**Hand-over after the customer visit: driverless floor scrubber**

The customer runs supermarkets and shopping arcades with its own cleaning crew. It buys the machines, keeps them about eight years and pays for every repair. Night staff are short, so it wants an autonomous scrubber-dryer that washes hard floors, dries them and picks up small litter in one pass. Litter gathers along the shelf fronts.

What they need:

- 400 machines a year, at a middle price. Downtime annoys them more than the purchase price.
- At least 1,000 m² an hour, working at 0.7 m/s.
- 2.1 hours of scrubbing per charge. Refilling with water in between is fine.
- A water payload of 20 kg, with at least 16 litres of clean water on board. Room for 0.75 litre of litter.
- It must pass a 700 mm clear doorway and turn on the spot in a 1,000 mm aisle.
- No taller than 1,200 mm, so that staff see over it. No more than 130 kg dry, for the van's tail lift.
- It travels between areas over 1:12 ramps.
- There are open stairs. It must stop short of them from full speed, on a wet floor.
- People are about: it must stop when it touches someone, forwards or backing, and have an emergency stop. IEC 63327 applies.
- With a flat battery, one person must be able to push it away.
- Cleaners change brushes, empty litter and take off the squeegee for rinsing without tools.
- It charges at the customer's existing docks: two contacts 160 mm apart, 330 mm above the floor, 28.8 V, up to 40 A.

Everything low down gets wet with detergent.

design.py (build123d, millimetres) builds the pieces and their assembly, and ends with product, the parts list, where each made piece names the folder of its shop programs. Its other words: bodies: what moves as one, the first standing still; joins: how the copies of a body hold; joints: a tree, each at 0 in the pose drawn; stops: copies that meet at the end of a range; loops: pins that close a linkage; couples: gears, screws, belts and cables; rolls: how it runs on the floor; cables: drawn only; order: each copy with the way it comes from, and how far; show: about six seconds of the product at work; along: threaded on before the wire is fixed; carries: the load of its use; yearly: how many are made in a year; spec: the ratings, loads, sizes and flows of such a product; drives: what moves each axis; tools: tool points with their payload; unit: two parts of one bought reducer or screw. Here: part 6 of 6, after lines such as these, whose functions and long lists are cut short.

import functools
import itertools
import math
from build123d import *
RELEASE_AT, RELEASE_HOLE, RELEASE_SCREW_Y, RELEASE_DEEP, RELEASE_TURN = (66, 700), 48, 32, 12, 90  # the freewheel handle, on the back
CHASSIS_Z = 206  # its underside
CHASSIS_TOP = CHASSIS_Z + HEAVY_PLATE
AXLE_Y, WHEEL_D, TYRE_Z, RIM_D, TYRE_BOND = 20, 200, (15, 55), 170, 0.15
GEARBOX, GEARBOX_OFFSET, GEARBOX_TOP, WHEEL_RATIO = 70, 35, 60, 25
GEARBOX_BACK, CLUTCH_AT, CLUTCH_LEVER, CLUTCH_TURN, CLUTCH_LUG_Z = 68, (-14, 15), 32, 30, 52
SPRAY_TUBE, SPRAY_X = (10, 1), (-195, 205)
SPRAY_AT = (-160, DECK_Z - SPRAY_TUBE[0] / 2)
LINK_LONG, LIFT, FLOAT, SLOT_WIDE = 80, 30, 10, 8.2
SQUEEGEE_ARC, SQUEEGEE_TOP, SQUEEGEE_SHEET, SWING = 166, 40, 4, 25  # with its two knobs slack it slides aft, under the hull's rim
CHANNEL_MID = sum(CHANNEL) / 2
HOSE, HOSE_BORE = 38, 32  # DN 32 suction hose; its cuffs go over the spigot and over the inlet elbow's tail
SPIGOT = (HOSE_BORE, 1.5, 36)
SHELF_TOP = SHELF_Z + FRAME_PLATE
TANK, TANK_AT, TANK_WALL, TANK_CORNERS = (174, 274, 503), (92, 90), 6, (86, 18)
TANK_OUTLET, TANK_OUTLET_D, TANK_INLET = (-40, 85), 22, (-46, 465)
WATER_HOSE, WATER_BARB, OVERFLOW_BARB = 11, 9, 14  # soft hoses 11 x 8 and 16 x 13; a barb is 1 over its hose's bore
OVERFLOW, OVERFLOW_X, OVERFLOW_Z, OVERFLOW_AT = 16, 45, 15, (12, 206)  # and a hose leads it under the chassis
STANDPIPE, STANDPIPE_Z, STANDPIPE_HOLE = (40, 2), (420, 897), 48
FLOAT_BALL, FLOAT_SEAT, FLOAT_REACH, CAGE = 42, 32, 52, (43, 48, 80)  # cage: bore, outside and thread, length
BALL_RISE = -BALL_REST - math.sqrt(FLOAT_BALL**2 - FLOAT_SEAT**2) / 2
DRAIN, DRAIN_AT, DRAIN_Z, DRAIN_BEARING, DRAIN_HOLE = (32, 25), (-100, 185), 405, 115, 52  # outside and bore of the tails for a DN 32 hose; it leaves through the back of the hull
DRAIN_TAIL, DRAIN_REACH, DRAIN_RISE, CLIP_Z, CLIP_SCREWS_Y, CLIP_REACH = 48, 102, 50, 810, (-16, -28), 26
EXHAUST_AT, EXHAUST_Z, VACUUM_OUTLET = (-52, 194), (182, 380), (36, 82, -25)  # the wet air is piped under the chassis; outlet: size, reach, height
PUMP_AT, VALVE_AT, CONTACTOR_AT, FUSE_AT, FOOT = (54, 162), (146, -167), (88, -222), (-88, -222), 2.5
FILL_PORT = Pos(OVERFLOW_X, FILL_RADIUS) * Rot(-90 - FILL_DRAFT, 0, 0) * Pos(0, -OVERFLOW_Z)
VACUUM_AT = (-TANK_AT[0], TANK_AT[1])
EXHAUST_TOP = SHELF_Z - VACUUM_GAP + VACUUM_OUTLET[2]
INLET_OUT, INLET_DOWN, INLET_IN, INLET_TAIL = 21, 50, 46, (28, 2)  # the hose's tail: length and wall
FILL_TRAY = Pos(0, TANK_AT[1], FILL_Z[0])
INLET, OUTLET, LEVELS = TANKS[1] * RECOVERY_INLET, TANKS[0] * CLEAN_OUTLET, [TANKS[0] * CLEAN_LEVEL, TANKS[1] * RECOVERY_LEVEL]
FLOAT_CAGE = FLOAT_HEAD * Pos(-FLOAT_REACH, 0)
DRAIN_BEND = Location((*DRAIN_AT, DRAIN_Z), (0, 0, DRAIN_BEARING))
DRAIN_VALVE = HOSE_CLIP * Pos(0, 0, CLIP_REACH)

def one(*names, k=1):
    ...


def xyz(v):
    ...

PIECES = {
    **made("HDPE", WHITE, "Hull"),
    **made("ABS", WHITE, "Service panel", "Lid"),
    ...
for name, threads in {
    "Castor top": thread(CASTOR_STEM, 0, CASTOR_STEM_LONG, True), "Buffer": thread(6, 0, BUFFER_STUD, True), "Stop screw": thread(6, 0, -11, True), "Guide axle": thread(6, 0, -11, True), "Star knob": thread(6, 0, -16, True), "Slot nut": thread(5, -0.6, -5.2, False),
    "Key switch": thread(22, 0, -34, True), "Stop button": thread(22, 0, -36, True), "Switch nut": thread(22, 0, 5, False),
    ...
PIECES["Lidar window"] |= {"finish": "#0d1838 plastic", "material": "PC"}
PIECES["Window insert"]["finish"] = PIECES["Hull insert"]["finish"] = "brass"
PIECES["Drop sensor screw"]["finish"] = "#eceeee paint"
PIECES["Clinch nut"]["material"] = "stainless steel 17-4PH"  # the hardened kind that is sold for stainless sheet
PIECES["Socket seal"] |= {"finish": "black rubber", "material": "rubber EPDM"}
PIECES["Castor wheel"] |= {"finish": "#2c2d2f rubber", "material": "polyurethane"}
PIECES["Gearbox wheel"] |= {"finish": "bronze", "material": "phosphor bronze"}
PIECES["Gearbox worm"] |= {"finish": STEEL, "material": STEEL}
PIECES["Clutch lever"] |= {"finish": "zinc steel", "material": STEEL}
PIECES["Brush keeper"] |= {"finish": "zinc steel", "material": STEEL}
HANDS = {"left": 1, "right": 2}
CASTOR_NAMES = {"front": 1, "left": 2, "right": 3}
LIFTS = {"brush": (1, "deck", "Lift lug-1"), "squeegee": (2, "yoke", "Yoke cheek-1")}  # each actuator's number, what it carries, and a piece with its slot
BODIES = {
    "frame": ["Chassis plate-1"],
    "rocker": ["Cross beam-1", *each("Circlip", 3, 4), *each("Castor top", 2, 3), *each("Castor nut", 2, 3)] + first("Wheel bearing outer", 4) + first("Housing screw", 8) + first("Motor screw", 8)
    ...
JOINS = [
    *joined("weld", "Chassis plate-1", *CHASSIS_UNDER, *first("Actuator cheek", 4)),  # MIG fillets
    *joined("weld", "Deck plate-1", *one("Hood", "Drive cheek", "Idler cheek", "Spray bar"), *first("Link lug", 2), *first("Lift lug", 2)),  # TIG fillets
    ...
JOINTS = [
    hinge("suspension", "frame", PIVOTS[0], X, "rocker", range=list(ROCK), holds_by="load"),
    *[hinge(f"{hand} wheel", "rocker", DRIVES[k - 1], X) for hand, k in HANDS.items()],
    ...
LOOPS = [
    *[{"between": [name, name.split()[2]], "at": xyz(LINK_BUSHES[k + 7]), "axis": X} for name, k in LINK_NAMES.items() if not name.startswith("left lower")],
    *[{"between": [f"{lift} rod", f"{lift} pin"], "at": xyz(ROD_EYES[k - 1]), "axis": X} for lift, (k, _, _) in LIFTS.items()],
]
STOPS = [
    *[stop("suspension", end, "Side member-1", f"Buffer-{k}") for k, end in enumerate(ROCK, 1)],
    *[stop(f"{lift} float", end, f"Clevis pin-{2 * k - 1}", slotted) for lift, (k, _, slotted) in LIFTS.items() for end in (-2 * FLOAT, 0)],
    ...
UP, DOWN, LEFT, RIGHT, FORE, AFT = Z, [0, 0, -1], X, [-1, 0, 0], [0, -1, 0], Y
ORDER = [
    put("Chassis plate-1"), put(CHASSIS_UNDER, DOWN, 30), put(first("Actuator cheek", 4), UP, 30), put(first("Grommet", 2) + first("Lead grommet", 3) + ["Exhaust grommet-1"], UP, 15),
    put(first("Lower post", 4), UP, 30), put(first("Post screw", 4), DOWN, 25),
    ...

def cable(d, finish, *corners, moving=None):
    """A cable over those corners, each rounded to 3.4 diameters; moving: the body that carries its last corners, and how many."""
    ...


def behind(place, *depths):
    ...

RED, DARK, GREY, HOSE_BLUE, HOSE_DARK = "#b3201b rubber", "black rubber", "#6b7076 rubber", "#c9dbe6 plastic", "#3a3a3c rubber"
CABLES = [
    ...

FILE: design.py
    cable(WATER_HOSE, HOSE_BLUE, (PUMP_AT[0], PUMP_AT[1] + 36, CHASSIS_TOP + 66), (PUMP_AT[0], PUMP_AT[1] + 36, 345), (VALVE_AT[0], 140, 345), (VALVE_AT[0], 140, CHASSIS_TOP + 8),
          (VALVE_AT[0], 0, CHASSIS_TOP + 8), (VALVE_AT[0], -80, CHASSIS_TOP + 14), (VALVE_AT[0], VALVE_AT[1] + 27, CHASSIS_TOP + 14)),
    cable(WATER_HOSE, HOSE_BLUE, (*VALVE_AT, CHASSIS_TOP - 18), (*VALVE_AT, 160), (243, -148, 124), (243, *SPRAY_AT), (SPRAY_X[1], *SPRAY_AT), moving=("deck", 2)),
    cable(HOSE, HOSE_DARK, INLET * Pos(0, -INLET_DOWN, INLET_OUT), (-TANK_AT[0] - TANK_INLET[0], 248, 700), (0, 249, 460), (0, 247, 225), (0, AXLE_Y + CHANNEL_MID, 92),
          (0, AXLE_Y + CHANNEL_MID, SQUEEGEE_TOP + SPIGOT[2]), moving=("squeegee", 2)),  # a stretch hose
    cable(HOSE, HOSE_DARK, DRAIN_BEND * Pos(DRAIN_REACH, 0, DRAIN_RISE), DRAIN_BEND * Pos(DRAIN_REACH, 0, DRAIN_RISE + 60), DRAIN_VALVE * Pos(0, -90), DRAIN_VALVE * Pos(0, -30)),
    cable(OVERFLOW, HOSE_BLUE, *behind(FILL_TRAY * FILL_PORT, -20, -76), (25, 250, 760), (25, 250, 640), (OVERFLOW_X, 246, 420), (*OVERFLOW_AT, 300), (*OVERFLOW_AT, CHASSIS_Z - 6)),
]


def lifts(height):
    """Both actuators at that height; below the floor's level the pins go on down their slots."""
    return {f"{lift} {joint}": value for lift in LIFTS for joint, value in (("lift", height), ("float", min(height, 0)))}


def brushing(turns):
    return {"left brush": -360 * turns, "right brush": 360 * turns, "roller": 900 * turns}


ROLL = 600
product = {
    "name": "Autonomous floor scrubber",
    "yearly": 400,
    "pieces": PIECES,
    "bodies": BODIES,
    "joins": JOINS,
    "joints": JOINTS,
    "loops": LOOPS,
    "stops": STOPS,
    "couples": [
        *[{"follows": f"{hand} rotor", "drive": f"{hand} wheel", "ratio": WHEEL_RATIO, "between": one("Gearbox worm", "Gearbox wheel", k=k), "unit": True} for hand, k in HANDS.items()],
        {"follows": "roller rotor", "drive": "roller", "between": ["Motor pulley-1", "Roller pulley-1"], "belt": "Belt-1"},
        *[{"follows": f"{hand} clutch", "drive": "release", "ratio": CLUTCH_TURN / RELEASE_TURN, "cable": True} for hand in HANDS],
    ],
    "drives": [
        *[{"joint": f"{hand} wheel", "by": one("Wheel motor stator", "Wheel motor rotor", k=k), "rated": 15, "peak": 30, "speed": 400, "brake": True} for hand, k in HANDS.items()],  # the driver limits it to 0.7 m/s
        *[{"joint": f"{hand} brush", "by": one("Brush motor", "Brush motor shaft", k=k), "rated": 4, "peak": 8, "speed": 960} for hand, k in HANDS.items()],
        {"joint": "roller", "by": one("Roller motor", "Roller motor rotor"), "rated": 1.3, "peak": 2.6, "speed": 6000},
        # the actuators have no brake: their self-locking screws hold the load
        {"joint": "brush lift", "by": one("Actuator case", "Actuator rod"), "rated": 500, "peak": 500, "speed": 10, "brake": True},
        {"joint": "squeegee lift", "by": one("Actuator case", "Actuator rod", k=2), "rated": 500, "peak": 500, "speed": 10, "brake": True},
    ],
    "rolls": {"along": FORE, "wheels": [*[[f"{hand} wheel", f"Tyre-{k}"] for hand, k in HANDS.items()], *[[f"{where} castor wheel", f"Castor wheel-{k}"] for where, k in CASTOR_NAMES.items()]]},
    "tools": [{"on": "Clean tank-1", "at": [*TANK_AT, SHELF_TOP + TANK[2] / 2], "payload_kg": 20}],  # at the middle of the 18.5 litres that fill it
    "carries": [{"on": ["Clean tank-1"], "newtons": 200}],
    "cables": CABLES,
    "order": ORDER,
    "show": [
        {"move": lifts(LIFT), "seconds": 0.8},
        {"move": lifts(0) | brushing(1), "seconds": 0.8},
        {"move": lifts(-FLOAT) | brushing(1.5), "seconds": 0.4},
        {"move": {"roll": ROLL, "squeegee swing": 15} | lifts(-FLOAT) | brushing(4), "seconds": 1.8, "steady": True},
        {"move": {"roll": 2 * ROLL, "squeegee swing": -15} | lifts(-FLOAT) | brushing(7), "seconds": 1.8, "steady": True},
        {"move": {"squeegee swing": 0} | lifts(0), "seconds": 0.4},
        {"move": {"lid": 80} | lifts(LIFT), "seconds": 1},
    ],
    "spec": {
        "size": [617, 735, 1052],
        "grams": 114000,
        "volts": 25.6,
        "watts": 540,  # scrubbing at 0.7 m/s: vacuum 220, wheels 110, roller 90, brushes 50, pump and electronics 70
        "run_hours": 2.1,
        "flows": [
            {"of": "water", "bar": 1, "in": [SPRAY_X[1] - 2, *SPRAY_AT], "out": [0, SPRAY_AT[0], SPRAY_AT[1] - SPRAY_TUBE[0] / 2 + 0.3], "bore": 1},  # spray bar to its middle jet
            {"of": "air", "bar": 0.1, "in": xyz(FLOAT_CAGE * Pos(0, CAGE[1] / 2 - 2, -22)), "out": [*VACUUM_AT, STANDPIPE_Z[0] + 2], "open": {"float": 0}, "shut": {"float": BALL_RISE}, "bore": 20},  # float cage to vacuum motor
            {"of": "air", "bar": 0.1, "in": [EXHAUST_AT[0], VACUUM_AT[1] + VACUUM_OUTLET[1] - 4, EXHAUST_TOP], "out": [*EXHAUST_AT, EXHAUST_Z[0] - 40], "bore": 30},  # vacuum motor to the floor
            {"of": "water", "bar": 0.05, "in": [*DRAIN_AT, SHELF_TOP + 4], "out": xyz(DRAIN_BEND * Pos(DRAIN_REACH, 0, DRAIN_RISE - 2)), "bore": 22},  # recovery tank to drain hose
            {"of": "water", "bar": 0.05, "in": xyz(DRAIN_VALVE * Pos(0, -28)), "out": xyz(DRAIN_VALVE * Pos(0, 68)), "open": {"drain lever": 90}, "shut": {"drain lever": 0}, "bore": 22},
        ],
    },
}
